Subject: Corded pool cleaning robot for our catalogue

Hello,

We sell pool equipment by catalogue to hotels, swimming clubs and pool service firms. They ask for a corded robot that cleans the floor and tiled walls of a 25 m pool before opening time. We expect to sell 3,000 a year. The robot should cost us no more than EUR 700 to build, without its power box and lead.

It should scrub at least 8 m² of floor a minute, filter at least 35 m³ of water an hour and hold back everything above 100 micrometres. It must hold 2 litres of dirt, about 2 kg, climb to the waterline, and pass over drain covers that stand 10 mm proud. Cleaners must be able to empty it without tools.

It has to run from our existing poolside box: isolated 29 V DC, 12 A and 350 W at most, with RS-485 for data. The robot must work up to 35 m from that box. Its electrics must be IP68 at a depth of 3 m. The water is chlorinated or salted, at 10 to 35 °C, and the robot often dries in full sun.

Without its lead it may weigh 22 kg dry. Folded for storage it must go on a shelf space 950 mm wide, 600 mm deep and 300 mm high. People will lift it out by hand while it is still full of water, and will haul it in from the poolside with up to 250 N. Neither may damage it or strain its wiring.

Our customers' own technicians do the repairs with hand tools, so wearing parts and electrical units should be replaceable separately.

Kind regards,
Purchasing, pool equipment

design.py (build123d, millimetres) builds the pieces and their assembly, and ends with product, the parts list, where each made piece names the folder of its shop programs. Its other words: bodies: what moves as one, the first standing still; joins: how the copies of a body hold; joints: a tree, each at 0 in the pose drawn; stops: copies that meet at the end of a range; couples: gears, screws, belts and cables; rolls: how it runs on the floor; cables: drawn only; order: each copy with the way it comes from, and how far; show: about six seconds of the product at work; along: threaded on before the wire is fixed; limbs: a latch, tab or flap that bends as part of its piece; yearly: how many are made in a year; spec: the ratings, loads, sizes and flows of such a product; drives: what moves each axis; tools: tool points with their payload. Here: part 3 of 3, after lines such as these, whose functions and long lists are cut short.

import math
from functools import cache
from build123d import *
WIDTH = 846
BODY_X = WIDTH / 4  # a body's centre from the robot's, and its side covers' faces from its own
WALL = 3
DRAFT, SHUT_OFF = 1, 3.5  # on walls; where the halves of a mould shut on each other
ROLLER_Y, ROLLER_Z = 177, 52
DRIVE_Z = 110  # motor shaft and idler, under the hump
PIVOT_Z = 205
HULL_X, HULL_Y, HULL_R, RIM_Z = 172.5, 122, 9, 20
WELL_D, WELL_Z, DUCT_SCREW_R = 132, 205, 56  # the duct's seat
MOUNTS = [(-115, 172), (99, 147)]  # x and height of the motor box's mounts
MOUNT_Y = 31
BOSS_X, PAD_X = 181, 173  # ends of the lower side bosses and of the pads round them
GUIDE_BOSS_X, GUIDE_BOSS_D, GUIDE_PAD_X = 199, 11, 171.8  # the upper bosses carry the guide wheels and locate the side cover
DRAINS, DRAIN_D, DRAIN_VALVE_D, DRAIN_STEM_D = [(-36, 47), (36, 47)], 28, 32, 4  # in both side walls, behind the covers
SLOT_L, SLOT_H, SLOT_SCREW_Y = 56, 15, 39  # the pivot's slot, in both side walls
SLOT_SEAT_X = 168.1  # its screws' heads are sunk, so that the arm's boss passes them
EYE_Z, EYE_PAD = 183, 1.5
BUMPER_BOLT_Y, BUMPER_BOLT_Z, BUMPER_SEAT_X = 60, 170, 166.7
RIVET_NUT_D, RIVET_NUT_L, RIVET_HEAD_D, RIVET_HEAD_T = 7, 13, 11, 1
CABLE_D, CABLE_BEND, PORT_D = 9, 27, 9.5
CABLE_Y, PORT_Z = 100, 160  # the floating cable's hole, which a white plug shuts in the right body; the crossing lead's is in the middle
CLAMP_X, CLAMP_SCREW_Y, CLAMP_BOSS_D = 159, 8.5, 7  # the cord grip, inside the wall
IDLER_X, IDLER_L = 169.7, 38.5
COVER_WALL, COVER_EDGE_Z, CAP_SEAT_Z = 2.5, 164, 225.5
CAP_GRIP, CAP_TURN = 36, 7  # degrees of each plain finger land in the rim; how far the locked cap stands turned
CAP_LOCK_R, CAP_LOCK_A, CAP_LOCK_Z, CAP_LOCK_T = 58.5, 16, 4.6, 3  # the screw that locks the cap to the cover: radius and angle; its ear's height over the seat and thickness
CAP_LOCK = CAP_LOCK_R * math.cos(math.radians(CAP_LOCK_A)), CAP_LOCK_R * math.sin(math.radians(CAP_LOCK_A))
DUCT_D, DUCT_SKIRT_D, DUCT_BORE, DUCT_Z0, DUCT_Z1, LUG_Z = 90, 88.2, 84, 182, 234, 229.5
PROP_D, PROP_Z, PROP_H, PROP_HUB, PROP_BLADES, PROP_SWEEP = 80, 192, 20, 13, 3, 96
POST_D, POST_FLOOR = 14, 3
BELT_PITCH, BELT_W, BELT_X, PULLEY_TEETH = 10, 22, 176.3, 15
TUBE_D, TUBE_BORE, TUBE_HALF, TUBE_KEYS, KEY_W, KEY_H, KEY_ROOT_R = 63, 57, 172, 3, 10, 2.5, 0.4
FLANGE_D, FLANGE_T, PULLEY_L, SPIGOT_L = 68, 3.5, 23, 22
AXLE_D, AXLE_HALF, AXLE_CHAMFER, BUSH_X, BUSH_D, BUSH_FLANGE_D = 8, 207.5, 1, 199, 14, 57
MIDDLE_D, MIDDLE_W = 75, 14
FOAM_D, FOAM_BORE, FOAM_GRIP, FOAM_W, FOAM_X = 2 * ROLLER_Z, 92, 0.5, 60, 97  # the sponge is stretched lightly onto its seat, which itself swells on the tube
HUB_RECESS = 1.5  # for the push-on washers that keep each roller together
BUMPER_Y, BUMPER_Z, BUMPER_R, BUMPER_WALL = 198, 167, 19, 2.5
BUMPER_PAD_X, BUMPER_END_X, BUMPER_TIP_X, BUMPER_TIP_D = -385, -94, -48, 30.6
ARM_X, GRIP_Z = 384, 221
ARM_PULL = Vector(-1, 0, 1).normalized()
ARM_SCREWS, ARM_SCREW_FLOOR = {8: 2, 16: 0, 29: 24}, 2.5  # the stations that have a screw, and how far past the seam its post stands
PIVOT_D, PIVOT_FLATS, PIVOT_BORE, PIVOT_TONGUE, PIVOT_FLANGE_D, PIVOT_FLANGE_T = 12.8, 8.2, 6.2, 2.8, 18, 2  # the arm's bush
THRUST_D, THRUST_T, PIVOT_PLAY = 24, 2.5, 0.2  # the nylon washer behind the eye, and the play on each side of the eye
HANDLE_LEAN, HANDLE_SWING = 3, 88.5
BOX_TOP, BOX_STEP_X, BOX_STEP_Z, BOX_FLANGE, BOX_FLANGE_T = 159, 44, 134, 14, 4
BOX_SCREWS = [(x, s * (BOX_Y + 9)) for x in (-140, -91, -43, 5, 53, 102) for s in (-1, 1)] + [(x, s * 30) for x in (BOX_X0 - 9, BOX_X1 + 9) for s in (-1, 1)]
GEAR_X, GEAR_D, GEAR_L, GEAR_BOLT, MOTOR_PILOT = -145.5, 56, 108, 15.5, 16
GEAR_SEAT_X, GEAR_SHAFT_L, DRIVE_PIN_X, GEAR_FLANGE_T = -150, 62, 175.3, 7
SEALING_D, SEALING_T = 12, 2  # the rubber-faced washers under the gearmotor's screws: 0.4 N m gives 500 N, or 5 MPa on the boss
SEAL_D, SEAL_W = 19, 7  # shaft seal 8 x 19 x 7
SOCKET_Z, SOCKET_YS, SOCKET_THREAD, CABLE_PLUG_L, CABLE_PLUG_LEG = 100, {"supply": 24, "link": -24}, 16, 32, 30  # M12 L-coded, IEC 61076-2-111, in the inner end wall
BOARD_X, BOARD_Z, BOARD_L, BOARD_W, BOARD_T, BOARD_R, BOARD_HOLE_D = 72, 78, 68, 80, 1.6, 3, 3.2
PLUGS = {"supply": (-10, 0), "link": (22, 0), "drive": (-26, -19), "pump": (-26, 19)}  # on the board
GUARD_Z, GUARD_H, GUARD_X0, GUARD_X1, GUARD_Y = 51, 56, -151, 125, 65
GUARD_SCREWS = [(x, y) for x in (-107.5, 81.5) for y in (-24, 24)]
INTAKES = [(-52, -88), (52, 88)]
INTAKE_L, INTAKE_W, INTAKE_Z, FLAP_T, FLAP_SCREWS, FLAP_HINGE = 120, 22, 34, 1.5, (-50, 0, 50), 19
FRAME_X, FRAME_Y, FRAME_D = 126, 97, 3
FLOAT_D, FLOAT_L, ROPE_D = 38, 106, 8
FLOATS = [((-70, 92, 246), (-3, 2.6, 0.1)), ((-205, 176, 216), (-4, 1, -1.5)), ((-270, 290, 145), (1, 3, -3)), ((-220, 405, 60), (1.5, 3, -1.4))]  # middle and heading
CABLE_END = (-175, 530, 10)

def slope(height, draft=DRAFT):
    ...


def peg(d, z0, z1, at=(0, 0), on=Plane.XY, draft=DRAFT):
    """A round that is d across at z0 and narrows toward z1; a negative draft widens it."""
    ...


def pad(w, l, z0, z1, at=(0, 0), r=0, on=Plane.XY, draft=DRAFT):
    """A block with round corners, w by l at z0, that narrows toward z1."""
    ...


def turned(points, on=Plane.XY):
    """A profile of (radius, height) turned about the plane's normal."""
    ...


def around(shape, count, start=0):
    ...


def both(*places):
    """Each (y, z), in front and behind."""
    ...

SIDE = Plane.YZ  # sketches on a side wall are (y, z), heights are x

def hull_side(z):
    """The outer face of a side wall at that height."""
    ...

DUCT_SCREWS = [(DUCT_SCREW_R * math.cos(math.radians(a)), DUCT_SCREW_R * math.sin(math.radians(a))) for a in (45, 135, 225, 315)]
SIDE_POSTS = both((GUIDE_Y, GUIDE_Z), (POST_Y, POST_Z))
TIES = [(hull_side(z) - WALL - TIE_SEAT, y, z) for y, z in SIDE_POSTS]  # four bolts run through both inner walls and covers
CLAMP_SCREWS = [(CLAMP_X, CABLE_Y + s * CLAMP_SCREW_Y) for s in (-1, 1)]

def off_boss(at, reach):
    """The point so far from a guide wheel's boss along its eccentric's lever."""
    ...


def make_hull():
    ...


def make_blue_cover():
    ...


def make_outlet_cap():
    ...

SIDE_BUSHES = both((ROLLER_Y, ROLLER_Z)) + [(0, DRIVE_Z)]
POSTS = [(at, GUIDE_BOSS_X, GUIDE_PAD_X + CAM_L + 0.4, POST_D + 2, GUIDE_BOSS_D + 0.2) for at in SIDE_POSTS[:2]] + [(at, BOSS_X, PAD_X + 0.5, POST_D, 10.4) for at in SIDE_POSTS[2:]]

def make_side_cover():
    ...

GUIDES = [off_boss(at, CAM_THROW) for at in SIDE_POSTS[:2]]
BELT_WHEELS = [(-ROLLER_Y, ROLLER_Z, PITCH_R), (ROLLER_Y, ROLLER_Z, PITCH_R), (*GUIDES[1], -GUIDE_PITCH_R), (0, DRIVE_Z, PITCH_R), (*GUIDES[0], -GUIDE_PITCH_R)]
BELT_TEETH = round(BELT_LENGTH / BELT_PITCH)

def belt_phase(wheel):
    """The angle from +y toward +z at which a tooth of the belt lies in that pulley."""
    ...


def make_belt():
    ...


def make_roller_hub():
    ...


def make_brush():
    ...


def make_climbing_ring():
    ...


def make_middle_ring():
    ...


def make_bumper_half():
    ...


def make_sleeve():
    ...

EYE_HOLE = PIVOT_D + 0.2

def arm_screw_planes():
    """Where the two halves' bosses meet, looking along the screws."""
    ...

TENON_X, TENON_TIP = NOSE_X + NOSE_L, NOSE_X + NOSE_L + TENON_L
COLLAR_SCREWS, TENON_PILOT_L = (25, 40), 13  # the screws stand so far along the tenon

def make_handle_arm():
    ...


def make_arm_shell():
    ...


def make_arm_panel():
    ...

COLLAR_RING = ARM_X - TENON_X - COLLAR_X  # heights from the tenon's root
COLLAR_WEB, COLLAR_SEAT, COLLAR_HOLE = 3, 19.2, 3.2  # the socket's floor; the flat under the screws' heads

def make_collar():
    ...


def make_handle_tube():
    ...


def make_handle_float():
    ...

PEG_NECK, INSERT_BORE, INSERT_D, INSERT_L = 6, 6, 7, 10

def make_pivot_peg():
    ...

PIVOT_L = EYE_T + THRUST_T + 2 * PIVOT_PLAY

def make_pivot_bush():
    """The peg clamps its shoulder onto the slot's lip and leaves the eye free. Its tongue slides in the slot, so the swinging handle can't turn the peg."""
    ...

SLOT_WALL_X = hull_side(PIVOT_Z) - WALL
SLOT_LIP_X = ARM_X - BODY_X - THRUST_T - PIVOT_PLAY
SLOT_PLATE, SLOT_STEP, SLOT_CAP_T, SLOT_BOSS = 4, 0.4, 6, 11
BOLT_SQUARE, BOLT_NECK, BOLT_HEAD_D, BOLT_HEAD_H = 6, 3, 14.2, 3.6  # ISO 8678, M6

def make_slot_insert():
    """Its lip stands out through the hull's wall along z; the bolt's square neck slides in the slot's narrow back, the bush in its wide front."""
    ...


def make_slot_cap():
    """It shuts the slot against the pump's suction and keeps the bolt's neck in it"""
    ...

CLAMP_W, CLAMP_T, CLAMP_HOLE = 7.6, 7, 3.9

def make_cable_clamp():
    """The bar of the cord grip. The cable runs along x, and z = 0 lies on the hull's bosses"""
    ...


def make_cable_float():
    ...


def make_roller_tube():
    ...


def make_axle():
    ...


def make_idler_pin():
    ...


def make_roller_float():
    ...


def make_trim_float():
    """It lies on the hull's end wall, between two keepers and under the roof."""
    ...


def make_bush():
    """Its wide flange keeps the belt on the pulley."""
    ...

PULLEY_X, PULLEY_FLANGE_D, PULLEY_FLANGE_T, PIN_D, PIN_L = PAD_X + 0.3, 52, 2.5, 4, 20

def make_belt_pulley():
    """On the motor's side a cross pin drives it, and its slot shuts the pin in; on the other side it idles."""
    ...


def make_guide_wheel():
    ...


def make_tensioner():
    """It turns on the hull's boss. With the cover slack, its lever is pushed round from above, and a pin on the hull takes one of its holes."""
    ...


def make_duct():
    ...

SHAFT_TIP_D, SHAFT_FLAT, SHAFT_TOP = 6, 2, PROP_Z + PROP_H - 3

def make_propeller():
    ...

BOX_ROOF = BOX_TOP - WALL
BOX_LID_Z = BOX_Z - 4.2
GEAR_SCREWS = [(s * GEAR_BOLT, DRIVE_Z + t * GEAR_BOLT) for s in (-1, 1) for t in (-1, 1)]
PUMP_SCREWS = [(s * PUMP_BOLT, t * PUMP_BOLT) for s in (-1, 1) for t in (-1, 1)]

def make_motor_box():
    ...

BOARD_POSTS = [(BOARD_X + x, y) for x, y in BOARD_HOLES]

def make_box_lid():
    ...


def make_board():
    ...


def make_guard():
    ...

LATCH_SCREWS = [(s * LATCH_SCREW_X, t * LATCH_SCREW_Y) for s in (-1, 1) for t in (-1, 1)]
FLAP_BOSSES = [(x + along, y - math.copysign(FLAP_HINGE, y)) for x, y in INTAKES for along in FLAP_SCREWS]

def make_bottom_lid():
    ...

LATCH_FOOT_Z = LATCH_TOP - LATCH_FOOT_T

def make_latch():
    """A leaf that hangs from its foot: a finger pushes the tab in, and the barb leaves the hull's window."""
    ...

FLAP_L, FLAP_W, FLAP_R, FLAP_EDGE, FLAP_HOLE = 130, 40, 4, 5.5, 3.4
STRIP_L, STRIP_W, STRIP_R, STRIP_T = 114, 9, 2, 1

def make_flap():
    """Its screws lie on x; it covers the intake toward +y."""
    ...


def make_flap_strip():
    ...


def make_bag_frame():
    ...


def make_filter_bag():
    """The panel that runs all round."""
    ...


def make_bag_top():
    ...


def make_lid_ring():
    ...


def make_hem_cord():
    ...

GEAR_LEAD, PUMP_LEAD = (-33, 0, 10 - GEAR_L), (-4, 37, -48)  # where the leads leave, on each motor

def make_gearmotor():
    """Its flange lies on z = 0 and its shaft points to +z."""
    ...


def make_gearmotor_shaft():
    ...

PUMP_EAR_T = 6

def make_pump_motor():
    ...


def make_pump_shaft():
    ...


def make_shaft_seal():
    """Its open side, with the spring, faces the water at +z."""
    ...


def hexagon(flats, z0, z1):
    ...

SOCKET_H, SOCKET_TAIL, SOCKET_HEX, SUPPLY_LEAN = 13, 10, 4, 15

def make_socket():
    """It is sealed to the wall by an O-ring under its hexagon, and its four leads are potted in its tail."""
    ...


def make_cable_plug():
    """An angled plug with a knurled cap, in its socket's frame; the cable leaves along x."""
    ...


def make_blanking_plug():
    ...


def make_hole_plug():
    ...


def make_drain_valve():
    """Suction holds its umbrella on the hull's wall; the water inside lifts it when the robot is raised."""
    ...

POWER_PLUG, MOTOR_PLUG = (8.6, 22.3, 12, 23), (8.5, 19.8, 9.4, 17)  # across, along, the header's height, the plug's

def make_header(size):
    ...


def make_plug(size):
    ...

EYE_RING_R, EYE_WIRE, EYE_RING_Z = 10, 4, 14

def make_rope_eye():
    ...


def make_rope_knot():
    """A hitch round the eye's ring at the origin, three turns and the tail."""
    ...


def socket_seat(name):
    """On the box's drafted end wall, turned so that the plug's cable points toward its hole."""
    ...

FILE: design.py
@cache
def cable_edges():
    """The floating cable in the robot's frame: straight through plug, cord grip and floats, and bent between them to three diameters or more."""
    plug, grip = Plane(Location((-BODY_X, 0, 0)) * socket_seat("supply")), Vector(CLAMP_X - CLAMP_W / 2 - BODY_X, CABLE_Y, PORT_Z)
    edges = [Edge.make_line(*(plug.from_local_coords((CABLE_PLUG_LEG + k, 0, CABLE_PLUG_L)) for k in (-10, 0)))]
    # it rises clear of the ribs and over the bag, and turns into the grip
    over, along = grip - (CABLE_BEND, CABLE_BEND, 0), Vector(0, 1, 0)
    edges += [Edge.make_bezier(edges[0] @ 1, edges[0] @ 1 + plug.x_dir * 21, over - along * 24, over), Edge.make_tangent_arc(over, along, grip), Edge.make_line(grip, Vector(HULL_X - BODY_X, CABLE_Y, PORT_Z))]
    straights = [tuple(Vector(at) + Vector(way).normalized() * end * (FLOAT_L / 2 + 1) for end in (-1, 1)) for at, way in FLOATS]
    straights += [(Vector(CABLE_END) - (3, 10, 0), Vector(CABLE_END))]
    for k, ends in enumerate(straights):
        last, line = edges[-1], Edge.make_line(*ends)
        reach = (0.4 if k else 0.85) * (line @ 0 - last @ 1).length
        edges += [Edge.make_bezier(last @ 1, last @ 1 + last % 1 * reach, line @ 0 - line % 0 * reach, line @ 0), line]
    return edges


def make_floating_cable():
    with BuildPart() as cable:
        with BuildSketch(Plane(cable_edges()[0] @ 0, z_dir=cable_edges()[0] % 0)):
            Circle(CABLE_D / 2)
        sweep(path=Wire(cable_edges()))
    return cable.part


TIE_ROPES = [(7.6, s * (ROPE_D + 0.2) / 2) for s in (-1, 1)]  # beside the cable


def make_cable_tie():
    """It binds both parts of the rope to the cable, which runs along z."""
    with BuildPart() as tie:
        with BuildSketch():
            Polygon((0, 0), *TIE_ROPES, align=None)
            inside = offset(amount=CABLE_D / 2)
            offset(amount=1)
            add(inside, mode=Mode.SUBTRACT)
        extrude(amount=1.8, both=True)
        add(pad(4.5, 5, -3, 3, (-CABLE_D / 2 - 2.4, 0), 1, draft=0))
    return tie.part


def make_rivet_nut():
    with BuildPart() as nut:
        add(turned([(2.8, RIVET_HEAD_T), (RIVET_HEAD_D / 2, RIVET_HEAD_T), (RIVET_HEAD_D / 2, 0), (RIVET_NUT_D / 2 - 0.05, 0), (RIVET_NUT_D / 2 - 0.05, -RIVET_NUT_L), (2.5, -RIVET_NUT_L), (2.5, -7), (2.8, -7)]))
    return nut.part


# Standard parts

def make_tapping(d, length):
    with BuildPart() as screw:
        add(turned([(0, -length), (0.1 * d, -length), (d / 2, 0.8 * d - length), (d / 2, 0), (0.95 * d, 0), (0.95 * d, 0.45 * d), (0.62 * d, 0.83 * d), (0, 0.83 * d)]))
        add([pad(w, l, 0.83 * d, 0.3 * d, draft=0) for w, l in ((d, 0.22 * d), (0.22 * d, d))], mode=Mode.SUBTRACT)
    return screw.part


def make_cap_screw(d, length):
    head, key = {3: (5.5, 2.5), 4: (7, 3), 5: (8.5, 4), 6: (10, 5)}[d]
    with BuildPart() as screw:
        add([peg(d, 0, -length, draft=0), peg(head, 0, d, draft=0)])
        add(hexagon(key, d / 2, d), mode=Mode.SUBTRACT)
    return screw.part


def make_carriage_bolt(d, length):
    r = BOLT_HEAD_D / 2
    with BuildPart() as bolt:
        add([peg(d, 0, -length, draft=0), pad(BOLT_SQUARE, BOLT_SQUARE, 0, -BOLT_NECK, draft=0), turned([(0, 0), (r, 0), (r, 0.6), (0.78 * r, 2), (0.42 * r, 3.2), (0, BOLT_HEAD_H)])])
    return bolt.part


def make_washer_screw(d, length):
    """A cap screw whose washer is captive; the length counts from under the washer."""
    with BuildPart() as screw:
        add([make_cap_screw(d, length + 1).moved(Location((0, 0, 1))), peg(2 * d, 0, 1, draft=0)])
    return screw.part


def make_push_on_washer():
    """Its six claws bite into the axle."""
    bite = AXLE_D / 2 - 0.03
    with BuildPart() as washer:
        add(turned([(bite, 1.3), (bite, 1), (6, 0), (7.6, 0), (7.6, 0.3), (6.1, 0.3)]))
        add(around(pad(3, 0.8, 0, 2, (4.5, 0), draft=0), 6), mode=Mode.SUBTRACT)
    return washer.part


def make_nut(d, flats, high):
    with BuildPart() as nut:
        add(hexagon(flats, 0, high))
        add(peg(d, 0, high, draft=0), mode=Mode.SUBTRACT)
    return nut.part

def make_ring(bore, d, z0, z1):
    """A washer, an insert or, without a bore, a dowel."""
    with BuildPart() as ring:
        add(turned([(bore / 2, z0), (d / 2, z0), (d / 2, z1), (bore / 2, z1)]))
    return ring.part


# Places

UP, DOWN, OUT, IN = Vector(0, 0, 1), Vector(0, 0, -1), Vector(-1, 0, 0), Vector(1, 0, 0)
SIDES = ("left", "right")
BODIES = [Location((-BODY_X, 0, 0)), Location((BODY_X, 0, 0), (0, 0, 180))]
HANDLE = Location((0, 0, PIVOT_Z), (-HANDLE_LEAN, 0, 0))
ARMS = [HANDLE * Location((-ARM_X, 0, 0)), HANDLE * Location((ARM_X, 0, 0), (0, 0, 180))]
HALVES = [Location(), Location((0, 0, 0), (0, 0, 180))]


def seat(x, y, z, way=UP, across=None):
    """A place whose z points that way."""
    return Plane((x, y, z), x_dir=across, z_dir=way).location


def twice(*places, frames=BODIES):
    """The places in the left body, then in the right."""
    return [frame * place for frame in frames for place in places]


def wheel_seat(wheel, s, x):
    """On a pulley's axis, looking out to side s, with a groove under a tooth of the belt."""
    y, z, _ = BELT_WHEELS[wheel]
    a = math.radians(belt_phase(wheel))
    return seat(s * x, y, z, IN * s, (0, math.cos(a), math.sin(a)))


def side_wall(y, z, out=0, s=1):
    """On the drafted inner (s = 1) or outer side wall, looking out."""
    return Location((s * hull_side(z), y, z), (0, -s * DRAFT, 0)) * seat(s * out, 0, 0, IN * s, (0, 0, 1))


TURNED_OVER = Location((0, 0, 0), (180, 0, 0))
DRIVE_SHAFT = wheel_seat(3, -1, -GEAR_X) * Location((0, 0, 0), (0, 0, 12))
COLLAR = seat(TENON_X, 0, GRIP_Z, IN, UP)
FLAPS = [Location((x, y - math.copysign(FLAP_HINGE, y), INTAKE_Z), (0, 0, 0 if y > 0 else 180)) for x, y in INTAKES]
FLAP_ROOT = STRIP_W / 2 + 1.5
PEG_X = SLOT_LIP_X + PIVOT_L + PIVOT_FLANGE_T
BOARD_TOP = BOARD_Z + BOARD_T
EYE_X = BODY_X - hull_side(EYE_Z) - EYE_PAD - EYE_RING_Z
on_board = lambda *names: [Location((BOARD_X + PLUGS[n][0], PLUGS[n][1], BOARD_TOP)) for n in names]
at_rollers = lambda x: [wheel_seat(wheel, s, x) for wheel in (0, 1) for s in (-1, 1)]
on_slots = lambda x: [seat(s * x, 0, PIVOT_Z, IN * s, (0, s, 0)) for s in (-1, 1)]
socket_seats = [socket_seat(name) for name in SOCKET_YS]

PLACES = {
    "Hull": twice(Location()),
    "Blue cover": twice(Location()),
    "Outlet cap": twice(Location((0, 0, CAP_SEAT_Z), (0, 0, CAP_TURN))),
    "Cap screw": twice(seat(*CAP_LOCK, CAP_SEAT_Z + CAP_LOCK_Z + CAP_LOCK_T)),
    "Duct": twice(Location()),
    "Duct screw": twice(*[seat(*at, WELL_Z + 2.5) for at in DUCT_SCREWS]),
    "Side cover": twice(*[seat(s * BODY_X, 0, 0, IN * -s, (0, -s, 0)) for s in (-1, 1)]),
    "Bush": twice(*[seat(s * BUSH_X, *at, IN * s) for s in (-1, 1) for at in SIDE_BUSHES]),
    "Side cover screw": twice(*[seat(-boss - POST_FLOOR, *at, OUT) for at, boss, *_ in POSTS]),
    "Belt": twice(*[SIDE.offset(x).location for x in (-BELT_X - BELT_W, BELT_X)]),
    "Belt pulley": twice(*[wheel_seat(3, s, PULLEY_X) for s in (-1, 1)]),
    "Drive pin": twice(DRIVE_SHAFT * seat(-PIN_L / 2, 0, DRIVE_PIN_X + GEAR_X, IN)),
    "Idler pin": twice(seat(IDLER_X, 0, DRIVE_Z, IN)),
    "Tensioner": twice(*[seat(s * GUIDE_PAD_X, *at, IN * s, Vector(0, *off_boss(at, 1)) - Vector(0, *at)) for s in (-1, 1) for at in SIDE_POSTS[:2]]),
    "Guide wheel": twice(*[seat(s * (PAD_X + 0.5), *at, IN * s) for s in (-1, 1) for at in GUIDES]),
    "Roller tube": twice(*at_rollers(0)[::2]),
    "Axle": twice(*at_rollers(0)[::2]),
    "Axle clip": twice(*at_rollers(TUBE_HALF + FLANGE_T + PULLEY_L - HUB_RECESS)),
    "Roller float": twice(*at_rollers(0)[::2]),
    "Trim float": twice(*HALVES),
    "Middle ring": twice(*at_rollers(0)[::2]),
    "Roller hub": twice(*at_rollers(TUBE_HALF)),
    "Brush": twice(*at_rollers(MIDDLE_W / 2)),
    "Climbing ring": twice(*at_rollers(FOAM_X)),
    "Motor box": twice(Location()),
    "Box lid": twice(Location()),
    "Lid ring": twice(Location()),
    "Box screw": twice(*[seat(*at, BOX_LID_Z, DOWN) for at in BOX_SCREWS]),
    "Mount screw": twice(*[seat(x, s * MOUNT_Y, z + WALL) for x, z in MOUNTS for s in (-1, 1)]),
    "Gearmotor": twice(seat(GEAR_X, 0, DRIVE_Z, OUT, (0, 1, 0))),
    "Gearmotor shaft": twice(DRIVE_SHAFT),
    "Sealing washer": twice(*[seat(GEAR_SEAT_X, *at, OUT) for at in GEAR_SCREWS]),
    "Gearmotor screw": twice(*[seat(GEAR_SEAT_X - SEALING_T, *at, OUT) for at in GEAR_SCREWS]),
    "Pump motor": twice(seat(0, 0, BOX_ROOF)),
    "Pump shaft": twice(seat(0, 0, BOX_ROOF)),
    "Pump screw": twice(*[seat(*at, BOX_ROOF - PUMP_EAR_T, DOWN) for at in PUMP_SCREWS]),
    "Shaft seal": twice(*[seat(0, 0, BOX_TOP + k * SEAL_W) for k in (0, 1)], *[seat(GEAR_X - WALL - 1 - k * SEAL_W, 0, DRIVE_Z, OUT) for k in (0, 1)]),
    "Propeller": twice(Location()),
    "Propeller screw": twice(seat(0, 0, PROP_Z + PROP_H)),
    "Control board": twice(Location((BOARD_X, 0, BOARD_Z))),
    "Board screw": twice(*[seat(*at, BOARD_TOP) for at in BOARD_POSTS]),
    "Power header": twice(*on_board("supply", "link")),
    "Power plug": [BODIES[0] * on_board("supply")[0], *twice(*on_board("link"))],
    "Motor header": twice(*on_board("drive", "pump")),
    "Motor plug": twice(*on_board("drive", "pump")),
    "Cable socket": [BODIES[0] * socket_seats[0], *twice(socket_seats[1])],
    "Cable plug": [BODIES[0] * socket_seats[0], *twice(socket_seats[1])],
    "Blanking plug": [BODIES[1] * socket_seats[0]],
    "Socket nut": twice(*[place * seat(0, 0, -WALL, DOWN, IN) for place in socket_seats]),
    "Hole plug": [BODIES[1] * side_wall(CABLE_Y, PORT_Z)],
    "Cable clamp": [BODIES[0] * seat(CLAMP_X, CABLE_Y, PORT_Z, DOWN, IN)],
    "Clamp screw": [BODIES[0] * seat(*at, PORT_Z - CLAMP_T, DOWN) for at in CLAMP_SCREWS],
    "Drain valve": twice(*[side_wall(*at, s=s) for s in (-1, 1) for at in DRAINS]),
    "Motor guard": twice(Location()),
    "Guard screw": twice(*[seat(*at, GUARD_Z, DOWN) for at in GUARD_SCREWS]),
    "Bottom lid": twice(Location()),
    "Lid latch": twice(*HALVES),
    "Latch screw": twice(*[seat(*at, LATCH_FOOT_Z, DOWN) for at in LATCH_SCREWS]),
    "Intake flap": twice(*FLAPS),
    "Flap strip": twice(*[p * Location((0, 0, FLAP_T)) for p in FLAPS]),
    "Flap screw": twice(*[seat(*at, INTAKE_Z + FLAP_T + STRIP_T) for at in FLAP_BOSSES]),
    "Bag frame": twice(*[Location((0, s * FRAME_Y, RIM_Z + 2)) for s in (-1, 1)]),
    "Filter bag": twice(Location()),
    "Bag top": twice(Location()),
    "Hem cord": twice(Location()),
    "Slot insert": twice(*on_slots(SLOT_WALL_X)),
    "Slot cap": twice(*on_slots(SLOT_WALL_X - SLOT_PLATE)),
    "Slot screw": twice(*[seat(s * SLOT_SEAT_X, *at, IN * s) for s in (-1, 1) for at in both((SLOT_SCREW_Y, PIVOT_Z))]),
    "Pivot bolt": twice(seat(SLOT_PLATE - SLOT_WALL_X, 0, PIVOT_Z, IN, (0, 1, 0))),
    "Pivot bush": twice(seat(-PEG_X, 0, PIVOT_Z, IN, (0, 1, 0))),
    "Pivot washer": twice(seat(-SLOT_LIP_X - PIVOT_PLAY / 2, 0, PIVOT_Z, OUT)),
    "Pivot peg": twice(seat(-PEG_X, 0, PIVOT_Z, OUT)),
    "Peg insert": twice(seat(-PEG_X, 0, PIVOT_Z, IN)),
    "Rope eye": twice(side_wall(0, EYE_Z, EYE_PAD) * Location((0, 0, 0), (0, 0, 90))),
    "Eye washer": twice(side_wall(0, EYE_Z, -WALL) * TURNED_OVER),
    "Eye nut": twice(side_wall(0, EYE_Z, -WALL - 1) * TURNED_OVER),
    "Rope knot": [Location((s * EYE_X, -EYE_RING_R, EYE_Z + slope(EYE_PAD + EYE_RING_Z))) for s in (-1, 1)],
    "Tie washer": twice(*[seat(*at, OUT) for at in TIES]),
    "Tie bolt": [BODIES[0] * seat(x - 1, y, z, OUT) for x, y, z in TIES],
    "Tie nut": [BODIES[1] * seat(x - 1, -y, z, OUT) for x, y, z in TIES],
    "Bumper half": HALVES,
    "Rivet nut": twice(*[seat(BUMPER_PAD_X, *at, IN) for at in both((BUMPER_BOLT_Y, BUMPER_BOLT_Z))], frames=HALVES),
    "Bumper screw": twice(*[seat(-BUMPER_SEAT_X, *at, IN) for at in both((BUMPER_BOLT_Y, BUMPER_BOLT_Z))]),
    "Sleeve": [seat(0, *at, IN) for at in both((BUMPER_Y, BUMPER_Z))],
    "Handle arm": ARMS,
    "Arm shell": ARMS,
    "Arm panel": ARMS,
    "Arm screw": twice(*[p.offset(-ARM_SCREW_FLOOR).location * TURNED_OVER for p in arm_screw_planes()], frames=ARMS),
    "Collar": twice(COLLAR, frames=ARMS),
    "Collar screw": twice(*[COLLAR * seat(slope(z - COLLAR_RING - 1, 0.55) - COLLAR_SEAT - 0.03, 0, z, OUT) for z in COLLAR_SCREWS], frames=ARMS),
    "Handle tube": [HANDLE * Location((0, 0, GRIP_Z))],
    "Handle float": [HANDLE * Location((0, 0, GRIP_Z))],
    "Floating cable": [Location()],
    "Cable float": [seat(*at, way, Vector(way).cross(UP)) for at, way in FLOATS],
    "Cable tie": [seat(*(edge @ k), edge % k, (edge % k).cross(UP)) for edge, k in zip(cable_edges()[4::2], (0.9, 0.5, 0.7, 0.5))],
}


def placed(name, shape):
    return [place * shape for place in PLACES[name]]


if __name__ == "__main__":
    assembly = Compound(children=[
        *placed("Hull", make_hull()),  # Hull
        *placed("Blue cover", make_blue_cover()),  # Blue cover
        *placed("Outlet cap", make_outlet_cap()),  # Outlet cap
        *placed("Cap screw", make_tapping(2.9, 9.5)),  # Cap screw
        *placed("Duct", make_duct()),  # Duct
        *placed("Duct screw", make_tapping(3.5, 13)),  # Duct screw
        *placed("Side cover", make_side_cover()),  # Side cover
        *placed("Bush", make_bush()),  # Bush
        *placed("Side cover screw", make_tapping(4.2, 13)),  # Side cover screw
        *placed("Belt", make_belt()),  # Belt
        *placed("Belt pulley", make_belt_pulley()),  # Belt pulley
        *placed("Drive pin", make_ring(0, PIN_D, 0, PIN_L)),  # Drive pin
        *placed("Idler pin", make_idler_pin()),  # Idler pin
        *placed("Tensioner", make_tensioner()),  # Tensioner
        *placed("Guide wheel", make_guide_wheel()),  # Guide wheel
        *placed("Roller tube", make_roller_tube()),  # Roller tube
        *placed("Axle", make_axle()),  # Axle
        *placed("Axle clip", make_push_on_washer()),  # Axle clip
        *placed("Roller float", make_roller_float()),  # Roller float
        *placed("Trim float", make_trim_float()),  # Trim float
        *placed("Middle ring", make_middle_ring()),  # Middle ring
        *placed("Roller hub", make_roller_hub()),  # Roller hub
        *placed("Brush", make_brush()),  # Brush
        *placed("Climbing ring", make_climbing_ring()),  # Climbing ring
        *placed("Motor box", make_motor_box()),  # Motor box
        *placed("Box lid", make_box_lid()),  # Box lid
        *placed("Lid ring", make_lid_ring()),  # Lid ring
        *placed("Box screw", make_tapping(3.5, 16)),  # Box screw
        *placed("Mount screw", make_tapping(4.2, 13)),  # Mount screw
        *placed("Gearmotor", make_gearmotor()),  # Gearmotor
        *placed("Gearmotor shaft", make_gearmotor_shaft()),  # Gearmotor shaft
        *placed("Sealing washer", make_ring(4, SEALING_D, 0, SEALING_T)),  # Sealing washer
        *placed("Gearmotor screw", make_cap_screw(4, 16)),  # Gearmotor screw
        *placed("Pump motor", make_pump_motor()),  # Pump motor
        *placed("Pump shaft", make_pump_shaft()),  # Pump shaft
        *placed("Pump screw", make_tapping(3.5, 16)),  # Pump screw
        *placed("Shaft seal", make_shaft_seal()),  # Shaft seal
        *placed("Propeller", make_propeller()),  # Propeller
        *placed("Propeller screw", make_cap_screw(3, 10)),  # Propeller screw
        *placed("Control board", make_board()),  # Control board
        *placed("Board screw", make_tapping(2.9, 9.5)),  # Board screw
        *placed("Power header", make_header(POWER_PLUG)),  # Power header
        *placed("Power plug", make_plug(POWER_PLUG)),  # Power plug
        *placed("Motor header", make_header(MOTOR_PLUG)),  # Motor header
        *placed("Motor plug", make_plug(MOTOR_PLUG)),  # Motor plug
        *placed("Cable socket", make_socket()),  # Cable socket
        *placed("Cable plug", make_cable_plug()),  # Cable plug
        *placed("Blanking plug", make_blanking_plug()),  # Blanking plug
        *placed("Socket nut", make_nut(SOCKET_THREAD, 19, 3)),  # Socket nut
        *placed("Hole plug", make_hole_plug()),  # Hole plug
        *placed("Cable clamp", make_cable_clamp()),  # Cable clamp
        *placed("Clamp screw", make_tapping(3.5, 16)),  # Clamp screw
        *placed("Drain valve", make_drain_valve()),  # Drain valve
        *placed("Motor guard", make_guard()),  # Motor guard
        *placed("Guard screw", make_tapping(3.5, 13)),  # Guard screw
        *placed("Bottom lid", make_bottom_lid()),  # Bottom lid
        *placed("Lid latch", make_latch()),  # Lid latch
        *placed("Latch screw", make_tapping(2.9, 9.5)),  # Latch screw
        *placed("Intake flap", make_flap()),  # Intake flap
        *placed("Flap strip", make_flap_strip()),  # Flap strip
        *placed("Flap screw", make_tapping(2.9, 13)),  # Flap screw
        *placed("Bag frame", make_bag_frame()),  # Bag frame
        *placed("Filter bag", make_filter_bag()),  # Filter bag
        *placed("Bag top", make_bag_top()),  # Bag top
        *placed("Hem cord", make_hem_cord()),  # Hem cord
        *placed("Slot insert", make_slot_insert()),  # Slot insert
        *placed("Slot cap", make_slot_cap()),  # Slot cap
        *placed("Slot screw", make_tapping(2.9, 13)),  # Slot screw
        *placed("Pivot bolt", make_carriage_bolt(6, 25)),  # Pivot bolt
        *placed("Pivot bush", make_pivot_bush()),  # Pivot bush
        *placed("Pivot washer", make_ring(EYE_HOLE, THRUST_D, 0, THRUST_T)),  # Pivot washer
        *placed("Pivot peg", make_pivot_peg()),  # Pivot peg
        *placed("Peg insert", make_ring(INSERT_BORE, INSERT_D, -INSERT_L, 0)),  # Peg insert
        *placed("Rope eye", make_rope_eye()),  # Rope eye
        *placed("Eye washer", make_ring(5.3, 10, 0, 1)),  # Eye washer
        *placed("Eye nut", make_nut(5, 8, 6.2)),  # Eye nut
        *placed("Rope knot", make_rope_knot()),  # Rope knot
        *placed("Tie washer", make_ring(5.3, 10, 0, 1)),  # Tie washer
        *placed("Tie bolt", make_cap_screw(5, 100)),  # Tie bolt
        *placed("Tie nut", make_nut(5, 8, 6.2)),  # Tie nut
        *placed("Bumper half", make_bumper_half()),  # Bumper half
        *placed("Rivet nut", make_rivet_nut()),  # Rivet nut
        *placed("Bumper screw", make_washer_screw(5, 24)),  # Bumper screw
        *placed("Sleeve", make_sleeve()),  # Sleeve
        *placed("Handle arm", make_handle_arm()),  # Handle arm
        *placed("Arm shell", make_arm_shell()),  # Arm shell
        *placed("Arm panel", make_arm_panel()),  # Arm panel
        *placed("Arm screw", make_tapping(3.5, 9.5)),  # Arm screw
        *placed("Collar", make_collar()),  # Collar
        *placed("Collar screw", make_tapping(2.9, 13)),  # Collar screw
        *placed("Handle tube", make_handle_tube()),  # Handle tube
        *placed("Handle float", make_handle_float()),  # Handle float
        *placed("Floating cable", make_floating_cable()),  # Floating cable
        *placed("Cable float", make_cable_float()),  # Cable float
        *placed("Cable tie", make_cable_tie()),  # Cable tie
    ])


# The product's description

def copies(name, side=None):
    """The copies of a piece: all, or those of the left (0) or right (1) half."""
    names = [f"{name}-{k + 1}" for k in range(len(PLACES[name]))]
    return names if side is None else names[len(names) // 2:] if side else names[:len(names) // 2]


def one(name, side, k=0):
    return copies(name, side)[k]


def point(frame, *at):
    return list((frame * Location(at)).position)


def heading(frame, way):
    return list((frame * Location(Vector(way))).position - frame.position)


def put(names, frame=Location(), way=None, travel=30, **more):
    step = {"put": [names] if isinstance(names, str) else names, **more}
    return {**step, "from": heading(frame, way), "travel": travel} if way is not None else step


def thread_in(names, frame, *moves):
    return put(names, path=[heading(frame, move) for move in moves])


def made(folder, material, finish, **more):
    return {"folder": folder, "material": material, "finish": finish, **more}


def bought(name, material, finish, grams, **more):
    return {"bought": name, "material": material, "finish": finish, "grams": grams, **more}


def stainless(name):
    return {"bought": name, "material": "stainless steel 316", "finish": "stainless steel"}


def thread(male, d, pitch, z0, z1, at=(0, 0)):
    return {"male": male, "d": d, "pitch": pitch, "from": [*at, z0], "to": [*at, z1]}


BLACK, BLUE, WHITE, GREY = "#17181b plastic", "#3f9cf5 plastic", "#eef1f5 plastic", "#8f9092 plastic"
CABLE_BLUE, ROPE_WHITE = "#2f7fd8 plastic", "#f1eee8 plastic"
GEARMOTOR = "brushless planetary gear motor 56 mm, 24 V (18 to 30) 25 W, 51:1, 55 rpm, 2.9 N m, with Hall sensors, commutation and a 1.9 A limit built in"
PUMP_MOTOR = "brushless pump motor 63 mm, 24 V (18 to 30) 75 W, 2800 rpm, 0.25 N m, 85 % efficient, with Hall sensors, commutation, a 4 A limit and a thermal cut-out built in"
POWER_CONNECTOR, MOTOR_CONNECTOR = "keyed plug and header, 4 poles, 5.08 mm, 16 A", "keyed plug and header, JST VH, 5 poles, 10 A"

PIECES = {
    "Hull": made("hull", "ABS", BLACK),  # all ABS is a UV-stabilised grade
    "Blue cover": made("blue_cover", "ABS", BLUE),
    "Outlet cap": made("outlet_cap", "ABS", BLACK),
    "Duct": made("duct", "ABS", BLACK),
    "Side cover": made("side_cover", "ABS", BLACK),
    "Bush": made("bush", "acetal (POM)", WHITE),
    "Belt pulley": made("belt_pulley", "acetal (POM)", WHITE),
    "Guide wheel": made("guide_wheel", "acetal (POM)", GREY),
    "Tensioner": made("tensioner", "PP", BLACK),
    "Roller tube": made("roller_tube", "PVC", WHITE),
    "Axle": made("axle", "stainless steel 316", "stainless steel"),
    "Idler pin": made("idler_pin", "stainless steel 316", "stainless steel"),
    "Roller float": made("roller_float", "foam", WHITE),  # roller, trim and handle floats are rigid closed-cell PVC foam, 150 kg/m3
    "Trim float": made("trim_float", "foam", WHITE),
    "Middle ring": made("middle_ring", "acetal (POM)", WHITE),
    "Roller hub": made("roller_hub", "acetal (POM)", WHITE),
    "Brush": made("brush", "rubber EPDM", "black rubber"),
    "Climbing ring": made("climbing_ring", "foam", "#4b4c50 plastic"),  # open-cell PVA sponge, 150 kg/m3 dry, which soaks full and is soft when wet
    "Motor box": made("motor_box", "PP-GF30", BLACK),
    "Box lid": made("box_lid", "PP-GF30", BLACK),
    "Propeller": made("propeller", "PP-GF30", "#2b2c30 plastic"),
    "Control board": made("control_board", "FR4", "green"),
    "Motor guard": made("motor_guard", "PP", GREY),
    "Bottom lid": made("bottom_lid", "ABS", BLACK),
    "Lid latch": made("lid_latch", "acetal (POM)", BLUE),
    "Intake flap": made("intake_flap", "rubber EPDM", "black rubber"),
    "Flap strip": made("flap_strip", "stainless steel 316", "stainless steel"),
    "Bag frame": made("bag_frame", "stainless steel 316", "stainless steel"),
    "Filter bag": made("filter_bag", "fabric", "#f2f2ee plastic"),
    "Bag top": made("bag_top", "fabric", "#f2f2ee plastic"),
    "Slot insert": made("slot_insert", "ABS", WHITE),
    "Slot cap": made("slot_cap", "ABS", BLACK),
    "Cable clamp": made("cable_clamp", "PP-GF30", BLACK),
    "Pivot peg": made("pivot_peg", "ABS", BLUE),
    "Pivot bush": made("pivot_bush", "acetal (POM)", BLUE),
    "Bumper half": made("bumper_half", "HDPE", "#1e2024 plastic"),
    "Sleeve": made("sleeve", "ABS", WHITE),
    "Handle arm": made("handle_arm", "ABS", BLACK),
    "Arm shell": made("arm_shell", "ABS", BLUE),
    "Arm panel": made("arm_panel", "ABS", BLACK),
    "Collar": made("collar", "ABS", WHITE),
    "Handle tube": made("handle_tube", "FR4", "white paint"),  # woven glass fibre in epoxy, coated against the sun once it is drilled
    "Handle float": made("handle_float", "foam", WHITE),
    "Cable float": made("cable_float", "foam", "#a9def0 plastic"),
    "Belt": bought(f"timing belt T10, polyurethane, {BELT_W} wide, endless, {BELT_TEETH * BELT_PITCH} long, with ribs on its back", "TPU", GREY, 92, flexible=True),
    "Gearmotor": bought(GEARMOTOR, "steel", "steel", 1250, threads=[thread(False, 4, 0.7, 0, -10, (y, z - DRIVE_Z)) for y, z in GEAR_SCREWS]),
    "Gearmotor shaft": bought(GEARMOTOR, "stainless steel 316", "stainless steel", 32),
    "Pump motor": bought(PUMP_MOTOR, "steel", "black paint", 1050),
    "Pump shaft": bought(PUMP_MOTOR, "stainless steel 316", "stainless steel", 26, threads=[thread(False, 3, 0.5, SHAFT_TOP - BOX_ROOF, SHAFT_TOP - BOX_ROOF - 10)]),
    "Shaft seal": bought("rotary shaft seal 8 x 19 x 7, twin lip, nbr, stainless spring", "rubber NBR", "black rubber", 3),
    "Lid ring": bought("O-ring 220 x 3, nbr", "rubber NBR", "black rubber", 6),
    "Hem cord": bought("rubber cord 4 mm, epdm, 50 Shore A, closed loop", "rubber EPDM", "black rubber", 14, flexible=True),
    "Power header": bought(POWER_CONNECTOR, "PA6", "green plastic", 2),
    "Power plug": bought(POWER_CONNECTOR, "PA6", "green plastic", 5),
    "Motor header": bought(MOTOR_CONNECTOR, "PA6", WHITE, 1.5),
    "Motor plug": bought(MOTOR_CONNECTOR, "PA6", WHITE, 2),
    "Cable socket": bought("panel socket M12, L-coded, 4 poles, 16 A, IP68, stainless, M16 x 1.5 tail with O-ring and potted leads", "stainless steel 316", "stainless steel", 20, threads=[thread(True, SOCKET_THREAD, 1.5, 0, -SOCKET_TAIL), thread(True, 12, 1, SOCKET_HEX + 1, SOCKET_H)]),
    "Cable plug": bought("angled plug M12, L-coded, 4 poles, 16 A, IP68, field-attachable, with crimp contacts, a cable seal and a hand-tight cap with O-ring", "TPU", BLACK, 18, threads=[thread(False, 12, 1, SOCKET_HEX + 1.5, SOCKET_H)]),
    "Blanking plug": bought("blanking plug M16 x 1.5 with sealing ring, nylon, IP68", "PA6", WHITE, 4, threads=[thread(True, 16, 1.5, 0, -9)]),
    "Socket nut": bought("locknut M16 x 1.5, 19 across flats, brass", "brass C360", "brass", 2.8, threads=[thread(False, SOCKET_THREAD, 1.5, 0, 3)]),
    "Hole plug": bought("domed hole plug for a 9.5 mm hole in a panel to 3.2 mm, nylon", "PA6", WHITE, 0.3),
    "Drain valve": bought("umbrella check valve 32 mm, for a 4 mm hole in a 3 mm wall, silicone", "silicone", "black rubber", 1.1, flexible=True),
    "Rope eye": bought("eye bolt M5, stainless A4", "stainless steel 316", "stainless steel", 11, threads=[thread(True, 5, 0.8, 0, -13)]),
    "Floating cable": bought("floating cable 9 mm, 2 x 2.5 mm2 and a twisted pair, foamed TPE jacket; the first 0.9 m of 39", "TPE", CABLE_BLUE, 70),  # more floats carry the rest of it
    "Cable tie": bought("nylon tie band 3.6 wide, cut off", "PA6", WHITE, 0.4, flexible=True),
    "Rope knot": bought("knot in the 8 mm polyester rope", "fabric", ROPE_WHITE, 9),
    "Rivet nut": bought("blind rivet nut M5, large flat head for plastics, sheet 0.5-3, stainless", "stainless steel 316", "stainless steel", 2.5, threads=[thread(False, 5, 0.8, -7, -RIVET_NUT_L)]),
    "Pivot washer": {"bought": "NYLON M12"},
    "Bumper screw": bought("socket cap screw M5 x 25 with a captive washer, ISO 10644, stainless A4", "stainless steel 316", "stainless steel", 5.5, threads=[thread(True, 5, 0.8, -2, -24)]),
    "Pivot bolt": bought("carriage bolt M6 x 25 with a small head, ISO 8678, stainless A4", "stainless steel 316", "stainless steel", 7.8, threads=[thread(True, 6, 1, -25, -7)]),
    "Sealing washer": bought("sealing washer M4, 12 x 2, stainless with an epdm face that also grips the shank", "stainless steel 316", "stainless steel", 0.9),
    "Axle clip": bought("push-on retaining washer for an 8 mm shaft, 15.2 x 1.3, stainless", "stainless steel 316", "stainless steel", 0.35),
    "Peg insert": {"bought": "INSERT M6x10"},
    # the gearmotor's and the propeller's screws go in with thread locker
    **{name: stainless(size) for name, size in {
        "Duct screw": "TAPPING 3.5x13", "Side cover screw": "TAPPING 4.2x13", "Box screw": "TAPPING 3.5x16", "Mount screw": "TAPPING 4.2x13", "Pump screw": "TAPPING 3.5x16",
        "Board screw": "TAPPING 2.9x9.5", "Guard screw": "TAPPING 3.5x13", "Latch screw": "TAPPING 2.9x9.5", "Flap screw": "TAPPING 2.9x13", "Slot screw": "TAPPING 2.9x13",
        "Cap screw": "TAPPING 2.9x9.5", "Clamp screw": "TAPPING 3.5x16", "Arm screw": "TAPPING 3.5x9.5", "Collar screw": "TAPPING 2.9x13", "Gearmotor screw": "ISO4762 M4x16", "Propeller screw": "ISO4762 M3x10",
        "Tie bolt": "ISO4762 M5x100", "Tie nut": "ISO7040 M5", "Eye nut": "ISO7040 M5",
        "Tie washer": "ISO7089 M5", "Eye washer": "ISO7089 M5", "Drive pin": "ISO2338 4x20"}.items()},
}

HANDLE_PIECES = ("Handle arm", "Arm shell", "Arm panel", "Arm screw", "Collar", "Collar screw", "Handle tube", "Handle float")
bodies = {"frame": ["Hull-1"], "handle": [c for name in HANDLE_PIECES for c in copies(name)]}
# The handle swings freely: its float lifts it in water, and on land it lies on the bumper. The pegs clamp only the bushes.
# With the pegs slack its feet shift 19 mm each way in their slots; that travel is no joint here
joints = [{"name": "handle", "type": "hinge", "on": "frame", "moves": "handle", "at": [0, 0, PIVOT_Z], "axis": [1, 0, 0], "range": [HANDLE_LEAN - HANDLE_SWING, HANDLE_LEAN + HANDLE_SWING], "holds_by": "load"}]
joins, couples, drives, wheels, limbs, order = [], [], [], [], [], []


def axis(name, members, frame, at, way=IN):
    """A body that turns all round on the frame."""
    bodies[name] = members
    joints.append({"name": name, "type": "hinge", "on": "frame", "moves": name, "at": point(frame, *at), "axis": list(way)})

for n, (side, body) in enumerate(zip(SIDES, BODIES)):
    of = lambda name, *picks: [copies(name, n)[k] for k in picks] if picks else copies(name, n)
    hull, box, lid, board = (one(name, n) for name in ("Hull", "Motor box", "Bottom lid", "Control board"))
    outer_belt, inner_belt = of("Belt")
    drive_pulley, idler = of("Belt pulley")

    # the gearmotor turns both rollers through the outer belt; the inner belt ties their other ends together
    axis(f"{side} drive", of("Gearmotor shaft") + of("Drive pin") + [drive_pulley], body, (-BELT_X, 0, DRIVE_Z))
    axis(f"{side} pump", of("Pump shaft") + of("Propeller") + of("Propeller screw"), body, (0, 0, PROP_Z), UP)
    axis(f"{side} idler", [idler], body, (BELT_X, 0, DRIVE_Z))
    drives += [{"joint": f"{side} drive", "by": of("Gearmotor") + of("Gearmotor shaft"), "rated": 2.9, "peak": 5, "speed": 330, "brake": False},
               {"joint": f"{side} pump", "by": of("Pump motor") + of("Pump shaft"), "rated": 0.25, "peak": 0.27, "speed": 16800, "brake": False}]
    rollers = [f"{side} {end} roller" for end in (("front", "rear"), ("rear", "front"))[n]]
    roller_groups = []
    for k, roller in enumerate(rollers):
        tube, axle, middle, core = (one(name, n, k) for name in ("Roller tube", "Axle", "Middle ring", "Roller float"))
        hubs, brushes, rings, clips = (of(name, 2 * k, 2 * k + 1) for name in ("Roller hub", "Brush", "Climbing ring", "Axle clip"))
        axis(roller, [tube, axle, middle, core, *hubs, *brushes, *rings, *clips], body, (0, BELT_WHEELS[k][0], ROLLER_Z))
        couples.append({"follows": roller, "drive": f"{side} drive", "between": [hubs[0], drive_pulley], "belt": outer_belt})
        wheels.append([roller, rings[0]])
        joins += [[a, b, "press"] for hub, brush, ring in zip(hubs, brushes, rings) for a, b in ((axle, hub), (brush, tube), (ring, brush))]
        joins += [[piece, axle, "press"] for piece in (core, *clips)]
        roller_groups.append({"group": roller, "steps": [
            put(tube), put(middle, body, IN, 190), put(brushes[0], body, OUT, 170), put(brushes[1], body, IN, 170), put(rings[0], body, OUT, 80), put(rings[1], body, IN, 80),
            put(hubs[0], body, OUT, 25), put(axle, body, IN, 385), put(core, body, IN, 385), put(hubs[1], body, IN, 60), put(clips[0], body, OUT, 15), put(clips[1], body, IN, 15)]})
    couples.append({"follows": f"{side} idler", "drive": rollers[0], "between": [idler, one("Roller hub", n, 1)], "belt": inner_belt})
    for k, wheel in enumerate(of("Guide wheel")):
        name = f"{side} guide {k + 1}"
        axis(name, [wheel], body, (BELT_X * (1 if k > 1 else -1), *GUIDES[k % 2]))
        couples.append({"follows": name, "drive": f"{side} drive" if k < 2 else rollers[k % 2], "between": [wheel, drive_pulley if k < 2 else one("Roller hub", n, 2 * (k % 2) + 1)], "belt": of("Belt")[k // 2], "crossed": True})

    joins += [[bush, one("Side cover", n, k // 3), "press"] for k, bush in enumerate(of("Bush"))]
    joins += [[seal, box, "press"] for seal in of("Shaft seal")] + [[header, board, "solder"] for header in of("Power header") + of("Motor header")]
    joins += [[latch, hull, "snap"] for latch in of("Lid latch")] + [[one("Outlet cap", n), one("Duct", n), "snap"]] + [[block, hull, "glue"] for block in of("Trim float")]
    joins += [[one(name, n), one("Filter bag", n), "sew"] for name in ("Bag top", "Hem cord")] + [[one("Hem cord", n), lid, "press"], [one("Rope knot", n), one("Rope eye", n), "linked"]]
    joins.append([one("Collar", n), "Handle tube-1", "glue"])  # two-part glue, over a 30 mm socket
    joins += [[one("Peg insert", n), one("Pivot peg", n), "overmould"], [one("Arm panel", n), one("Arm shell", n), "glue"]]
    joins += [[nut, one("Bumper half", n), "crimp"] for nut in of("Rivet nut")]  # they are set; their bulge behind the wall is left out
    limbs += [{"name": f"{side} flap {k + 1}", "of": flap, "box": [[-FLAP_L, FLAP_ROOT, -1], [FLAP_L, FLAP_W, FLAP_T + 1]], "at": point(body * place, 0, FLAP_ROOT, FLAP_T / 2), "axis": heading(body * place, IN), "range": [0, 55]}
              for k, (flap, place) in enumerate(zip(of("Intake flap"), FLAPS))]

    sockets = [["Cable socket-1", "Cable socket-2"], ["Blanking plug-1", "Cable socket-3"]][n]
    plugs = of("Motor plug") + [["Power plug-1", "Power plug-2"], ["Power plug-3"]][n]
    joins += [[piece, hull, "snap"] for piece in of("Drain valve")]
    order += [
        {"group": f"{side} box lid", "steps": [
            put(of("Box lid")), put(board, body, UP), put(of("Power header") + of("Motor header"), body, UP), put(of("Board screw"), body, UP), put(plugs, body, UP), put(of("Lid ring"), body, UP, 50)]},
        # the unit is wired with its lid lying beside it, then shut and leak-tested on the bench
        {"group": f"{side} motor unit", "steps": [
            put(box), *[put(of("Shaft seal", k), body, UP if k < 2 else OUT, 30) for k in range(4)],
            put(sockets, body * socket_seats[0], UP, 15), put(of("Socket nut"), body * socket_seats[0], DOWN, 12),
            thread_in(of("Gearmotor") + of("Gearmotor shaft"), body, IN * 66, DOWN * 100), put(of("Sealing washer"), body, OUT), put(of("Gearmotor screw"), body, OUT),
            put(of("Pump motor") + of("Pump shaft"), body, DOWN, 150), put(of("Pump screw"), body, DOWN, 110),
            put(f"@{side} box lid", body, DOWN, 50), put(of("Box screw"), body, DOWN)]},
        *roller_groups,
        *[{"group": f"{side} {name} cover", "steps": [put(one("Side cover", n, k)), put(of("Bush")[3 * k:3 * k + 3], body, IN * (1 - 2 * k), 40)]} for k, name in enumerate(("outer", "inner"))],
        {"group": f"{side} pivot", "steps": [put(of("Slot insert", 0)), put(of("Pivot bolt"), body, IN), put(of("Slot cap", 0), body, IN, 15)]},
        {"group": f"{side} slot", "steps": [put(of("Slot insert", 1)), put(of("Slot cap", 1), body, OUT, 15)]},
        {"group": f"{side} bumper", "steps": [put(of("Bumper half")), put(of("Rivet nut"), body, IN, 20)]},
        {"group": f"{side} body", "steps": [
            put(hull), put(f"@{side} bumper", body, OUT, 380), put(of("Bumper screw"), body, IN, 30),
            thread_in(f"@{side} pivot", body, IN * 25, DOWN * 210), put(of("Slot screw", 0, 1), body, OUT), thread_in(f"@{side} slot", body, OUT * 10, DOWN * 210), put(of("Slot screw", 2, 3), body, IN),
            put(of("Rope eye"), body * side_wall(0, EYE_Z), UP), put(of("Eye washer"), body * side_wall(0, EYE_Z), DOWN, 15), put(of("Eye nut"), body * side_wall(0, EYE_Z), DOWN, 15),
            thread_in(f"@{side} motor unit", body, IN * 39.5, DOWN * 200), put(of("Mount screw"), body, UP, 80),
            put(of("Trim float"), body, DOWN, 190), put(of("Drain valve", 0, 1), body, OUT, 15), put(of("Drain valve", 2, 3), body, IN, 15),
            put(of("Duct"), body, UP, 40), put(of("Duct screw"), body, UP), put(of("Propeller"), body, UP, 50), put(of("Propeller screw"), body, UP, 40),
            # the belts go on slack, with the eccentrics backed off; the rollers stand in the outer cover's bushes until the inner cover is on
            put(of("Drive pin"), body * DRIVE_SHAFT, IN, 25), put(drive_pulley, body, OUT, 40), put(of("Tensioner", 0, 1), body, OUT), put(of("Guide wheel", 0, 1), body, OUT), put(outer_belt, body, OUT, 40),
            put(f"@{side} outer cover", body, OUT, 45), put(of("Side cover screw"), body, OUT, 50),
            put(f"@{rollers[0]}", body, IN, 420), put(f"@{rollers[1]}", body, IN, 420),
            put(of("Tensioner", 2, 3), body, IN), put(of("Guide wheel", 2, 3), body, IN), put(of("Idler pin"), body, IN), put(idler, body, IN, 40), put(inner_belt, body, IN, 40),
            put(f"@{side} inner cover", body, IN, 45), put(of("Pivot washer"), body, OUT), *[put("Hole plug-1", body, IN, 15)] * n,
            thread_in(f"Cable plug-{n + 2}", body, IN * 10, DOWN * 140)]},
        {"group": f"{side} arm", "steps": [put(of("Handle arm")), put(of("Arm shell"), ARMS[n], ARM_PULL, 40), put(of("Arm screw"), ARMS[n], -ARM_PULL, 50), put(of("Arm panel"), ARMS[n], ARM_PULL, 20)]},
        {"group": f"{side} peg", "steps": [put(of("Peg insert")), put(of("Pivot peg"), body, OUT, 15)]},
        {"group": f"{side} bag", "steps": [put(of("Filter bag")), put(of("Bag top"), body, UP, 110), put(of("Hem cord"), in_place="tied")]},
        {"group": f"{side} filter", "steps": [
            put(lid), put(of("Lid latch"), body, DOWN, 45), put(of("Latch screw"), body, DOWN, 50), put(of("Intake flap"), body, UP), put(of("Flap strip"), body, UP), put(of("Flap screw"), body, UP),
            put(of("Bag frame"), body, UP), put(f"@{side} bag", body, UP, 135)]},
    ]

joins += [["Cable plug-1", "Floating cable-1", "crimp"], *([jaw, "Floating cable-1", "clamp"] for jaw in ("Cable clamp-1", "Hull-1")), ["Hole plug-1", "Hull-2", "snap"]]
joins += [*([bead, "Floating cable-1", "press"] for bead in copies("Cable float")), *([tie, "Floating cable-1", "tie"] for tie in copies("Cable tie"))]

order += [
    {"group": "grip", "steps": [put("Handle tube-1"), put("Collar-1", way=OUT, travel=35), put("Handle float-1", way=IN, travel=410), put("Collar-2", way=IN, travel=35)]},
    put("@left body"),
    # each cable is led in through its hole and given its plug, which is screwed on by hand from below
    thread_in("Cable plug-1", BODIES[0], IN * 10, DOWN * 140), put("Floating cable-1", in_place="threaded"), put("Cable clamp-1", way=DOWN, travel=150), put(copies("Clamp screw"), way=DOWN, travel=150),
    # the inner covers lie back to back: to change an inner belt the crossing lead is unplugged and the bodies are drawn apart
    put(copies("Sleeve"), way=IN, travel=70), put("@right body", way=IN, travel=70),
    put(copies("Tie washer", 0), way=OUT, travel=10), *[thread_in(bolt, BODIES[0], OUT * 132, Vector(0, math.copysign(80, y) - y, 0), DOWN * z) for bolt, (_, y, z) in zip(copies("Tie bolt"), TIES)],
    put(copies("Tie washer", 1), way=IN, travel=20), put(copies("Tie nut"), way=IN, travel=20),
    put(copies("Rope knot"), in_place="tied"),
    put("@left arm", way=OUT), put("@grip", way=IN, travel=65), put("@right arm", way=IN, travel=65), put(copies("Collar screw"), HANDLE, DOWN, 20),
    *[step for n, (side, body) in enumerate(zip(SIDES, BODIES)) for step in (
        put(copies("Pivot bush", n), body, OUT, 20), put(f"@{side} peg", body, OUT, 20), put(copies("Blue cover", n), body, UP, 75),
        put(copies("Outlet cap", n), body, UP, 20, turn={"at": point(body, 0, 0, CAP_SEAT_Z), "axis": [0, 0, 1], "angle": -45}),
        put(copies("Cap screw", n), body, UP),
        put(copies("Motor guard", n), body, DOWN, 100), put(copies("Guard screw", n), body, DOWN, 50), put(f"@{side} filter", body, DOWN, 140))],
    put(copies("Cable float"), along="Floating cable-1"), put(copies("Cable tie"), in_place="tied"),
]


def run(d, finish, *stops):
    """A cable through (frame, point, heading) stops."""
    return {"d": d, "finish": finish, "through": [["frame", point(frame, *at), heading(frame, way)] for frame, at, way in stops]}


def plug_top(name, size):
    return BOARD_X + PLUGS[name][0], PLUGS[name][1], BOARD_TOP + size[3]


def lead_stops(body, back=1):
    """From the link's plug, through its hole, to the gap."""
    stops = [*[(body * socket_seat("link"), (CABLE_PLUG_LEG + k, 0, CABLE_PLUG_L), IN) for k in (0, 4)], (body, (HULL_X, 0, PORT_Z), IN)]
    return [(frame, at, way * back) for frame, at, way in stops[::back]]


def box_lead(body, plug, size, *stops):
    """A lead in the motor box. Its loop lets the lid come 70 mm off with the plugs in."""
    return run(5, "black rubber", *[(body, *stop) for stop in stops], (body, plug_top(plug, size), DOWN))


def rope_stops(s):
    """From a knot, through the ties and past the floats."""
    stops = [(WORLD, (s * EYE_X, -EYE_RING_R + 2, EYE_Z + 9), (-0.3 * s, 1, 0.4))]
    for tie, bead in zip(PLACES["Cable tie"], PLACES["Cable float"]):
        x, y = TIE_ROPES[s > 0]
        stops += [(tie, (x, y, 0), UP)] + [(bead, ((FLOAT_D + ROPE_D) / 2, y, end * 38), UP) for end in (-1, 1)]
    return stops + [(WORLD, Vector(CABLE_END) + (13 + 4.5 * s, -3 - s, 0), (0.3, 1, 0))]


WORLD, LEFT, RIGHT = Location(), *BODIES

# Rails. 29 V, 12 A: from the poolside box (isolated, 350 W, left out; its switch is the stop and cuts every drive), down the floating cable
#   (39 m of 2 x 2.5 mm2, 0.55 ohm) and through a 16 A plug to J1 of the left board; on from its J2, through the crossing lead, to J2 of the right board.
#   The crossing lead is the same cable with the same plugs, and bears all that the box can give.
#   At rated load each pump takes 86 W, each drive 28 W and the boards 2 W: 230 W, or 9.7 A at 23.7 V, and 282 W from the box.
#   With all four motors at their current limits it is 2 x (4 + 1.9) + 0.1 = 11.9 A at 22.5 V, and 345 W from the box.
#   Each board therefore slows its pump before its body draws 5.7 A: 11.4 A in all, and 331 W from the box.
#   3.3 V, 0.1 A: a step-down converter on each board, for its controller, gyroscope and accelerometer, thermistor, leak probe and RS-485 transceiver.
# Pump motor, 3.6 A, 4 A peak: 5 A fuse F1, switch Q2, its shunt and amplifier, J4, five-core lead (supply, speed, Hall pulses). At 20 m3/h the propeller and seals take 0.23 N m.
# Drive gearmotor, 1.2 A, 1.9 A peak: 2.5 A fuse F2, switch Q1, its shunt and amplifier, J3, five-core lead (supply, speed, direction, Hall pulses).
# The shunts tell a wall, a jam or a dry pump; heat or water in a box stops both bodies. There are no brakes or fans.
# Data: RS-485 on the cables' twisted pair, between the poolside box and both boards. It bears -7 to 12 V between their grounds, and the return drops 3.3 V at most.
socket_back = lambda name: (point(socket_seat(name), 0, 0, -SOCKET_TAIL), OUT)
cables = [
    run(CABLE_D, CABLE_BLUE, *lead_stops(LEFT), *lead_stops(RIGHT, -1)),
    box_lead(LEFT, "supply", POWER_PLUG, socket_back("supply"), ((75, 36, 108), (-1, 0.1, 0.45)), ((59, 19, 120), (0, -1, 0.1))),
    *[box_lead(body, "link", POWER_PLUG, socket_back("link"), ((78, -34, 106), (-1, -0.1, 0.35)), ((60, -17, 115), (0, 1, 0.25)), ((77, 0, 119.5), IN)) for body in BODIES],
    *[box_lead(body, "drive", MOTOR_PLUG, ((GEAR_X - GEAR_LEAD[2], GEAR_LEAD[0], DRIVE_Z), IN), ((-30, -36, 126), (0.1, -0.1, 1)), ((-12, -38, 142), IN), ((10, -38, 142), IN)) for body in BODIES],
    *[box_lead(body, "pump", MOTOR_PLUG, ((*PUMP_LEAD[:2], BOX_ROOF + PUMP_LEAD[2]), OUT), ((-21, 38, 125), UP), ((-4, 38, 142), IN), ((10, 38, 142), IN)) for body in BODIES],
    # the rope's two parts run from the knots along the floats
    *[run(ROPE_D, ROPE_WHITE, *rope_stops(s)) for s in (-1, 1)],
]

TRAVEL_TURN = 540
pumps = lambda k: {f"{side} pump": 1080 * k for side in SIDES}
flaps = lambda angle: {limb["name"]: angle for limb in limbs if "flap" in limb["name"]}

product = {
    "name": "Twin-body pool cleaning robot",
    "yearly": 3000,
    "pieces": PIECES,
    "bodies": bodies,
    "joins": joins,
    "joints": joints,
    "stops": [{"joint": "handle", "at": at, "between": ["Handle arm-1", "Bumper half-1"]} for at in joints[0]["range"]],
    "couples": couples,
    "limbs": limbs,
    "drives": drives,
    "rolls": {"along": [0, -1, 0], "wheels": wheels, "driven_by": "left front roller"},
    "tools": [{"on": f"Bottom lid-{n + 1}", "at": point(body, 0, 0, RIM_Z), "payload_kg": 1} for n, body in enumerate(BODIES)],  # 2 litres of debris in all
    "cables": cables,
    "order": order,
    "show": [
        {"move": {**pumps(1), **flaps(50)}, "seconds": 1},
        {"move": {**pumps(3), "left drive": TRAVEL_TURN, "right drive": TRAVEL_TURN, "handle": -45}, "seconds": 2, "steady": True},
        {"move": {**pumps(5), "left drive": 0, "right drive": 0, "handle": 50}, "seconds": 2, "steady": True},
        {"move": {**pumps(6), **flaps(0), "handle": 0}, "seconds": 1},
    ],
    "spec": {
        "size": [WIDTH, None, None],
        "grams": 19000,
        "volts": 29, "watts": 350, "ip": 68,
        "loads": [{"on": "Handle tube-1", "newtons": 380, "way": [0, 0, 1]}, {"on": "Rope eye-1", "newtons": 125, "way": [0, 1, 1]}],  # lifted by the handle with 20 litres still in it; hauled by the rope
        "flows": [{"of": "water", "bar": 0.1, "in": point(body, *INTAKES[0], RIM_Z), "out": point(body, 0, 30, DUCT_Z1), "open": flaps(50), "bore": 4} for body in BODIES],
    },
}
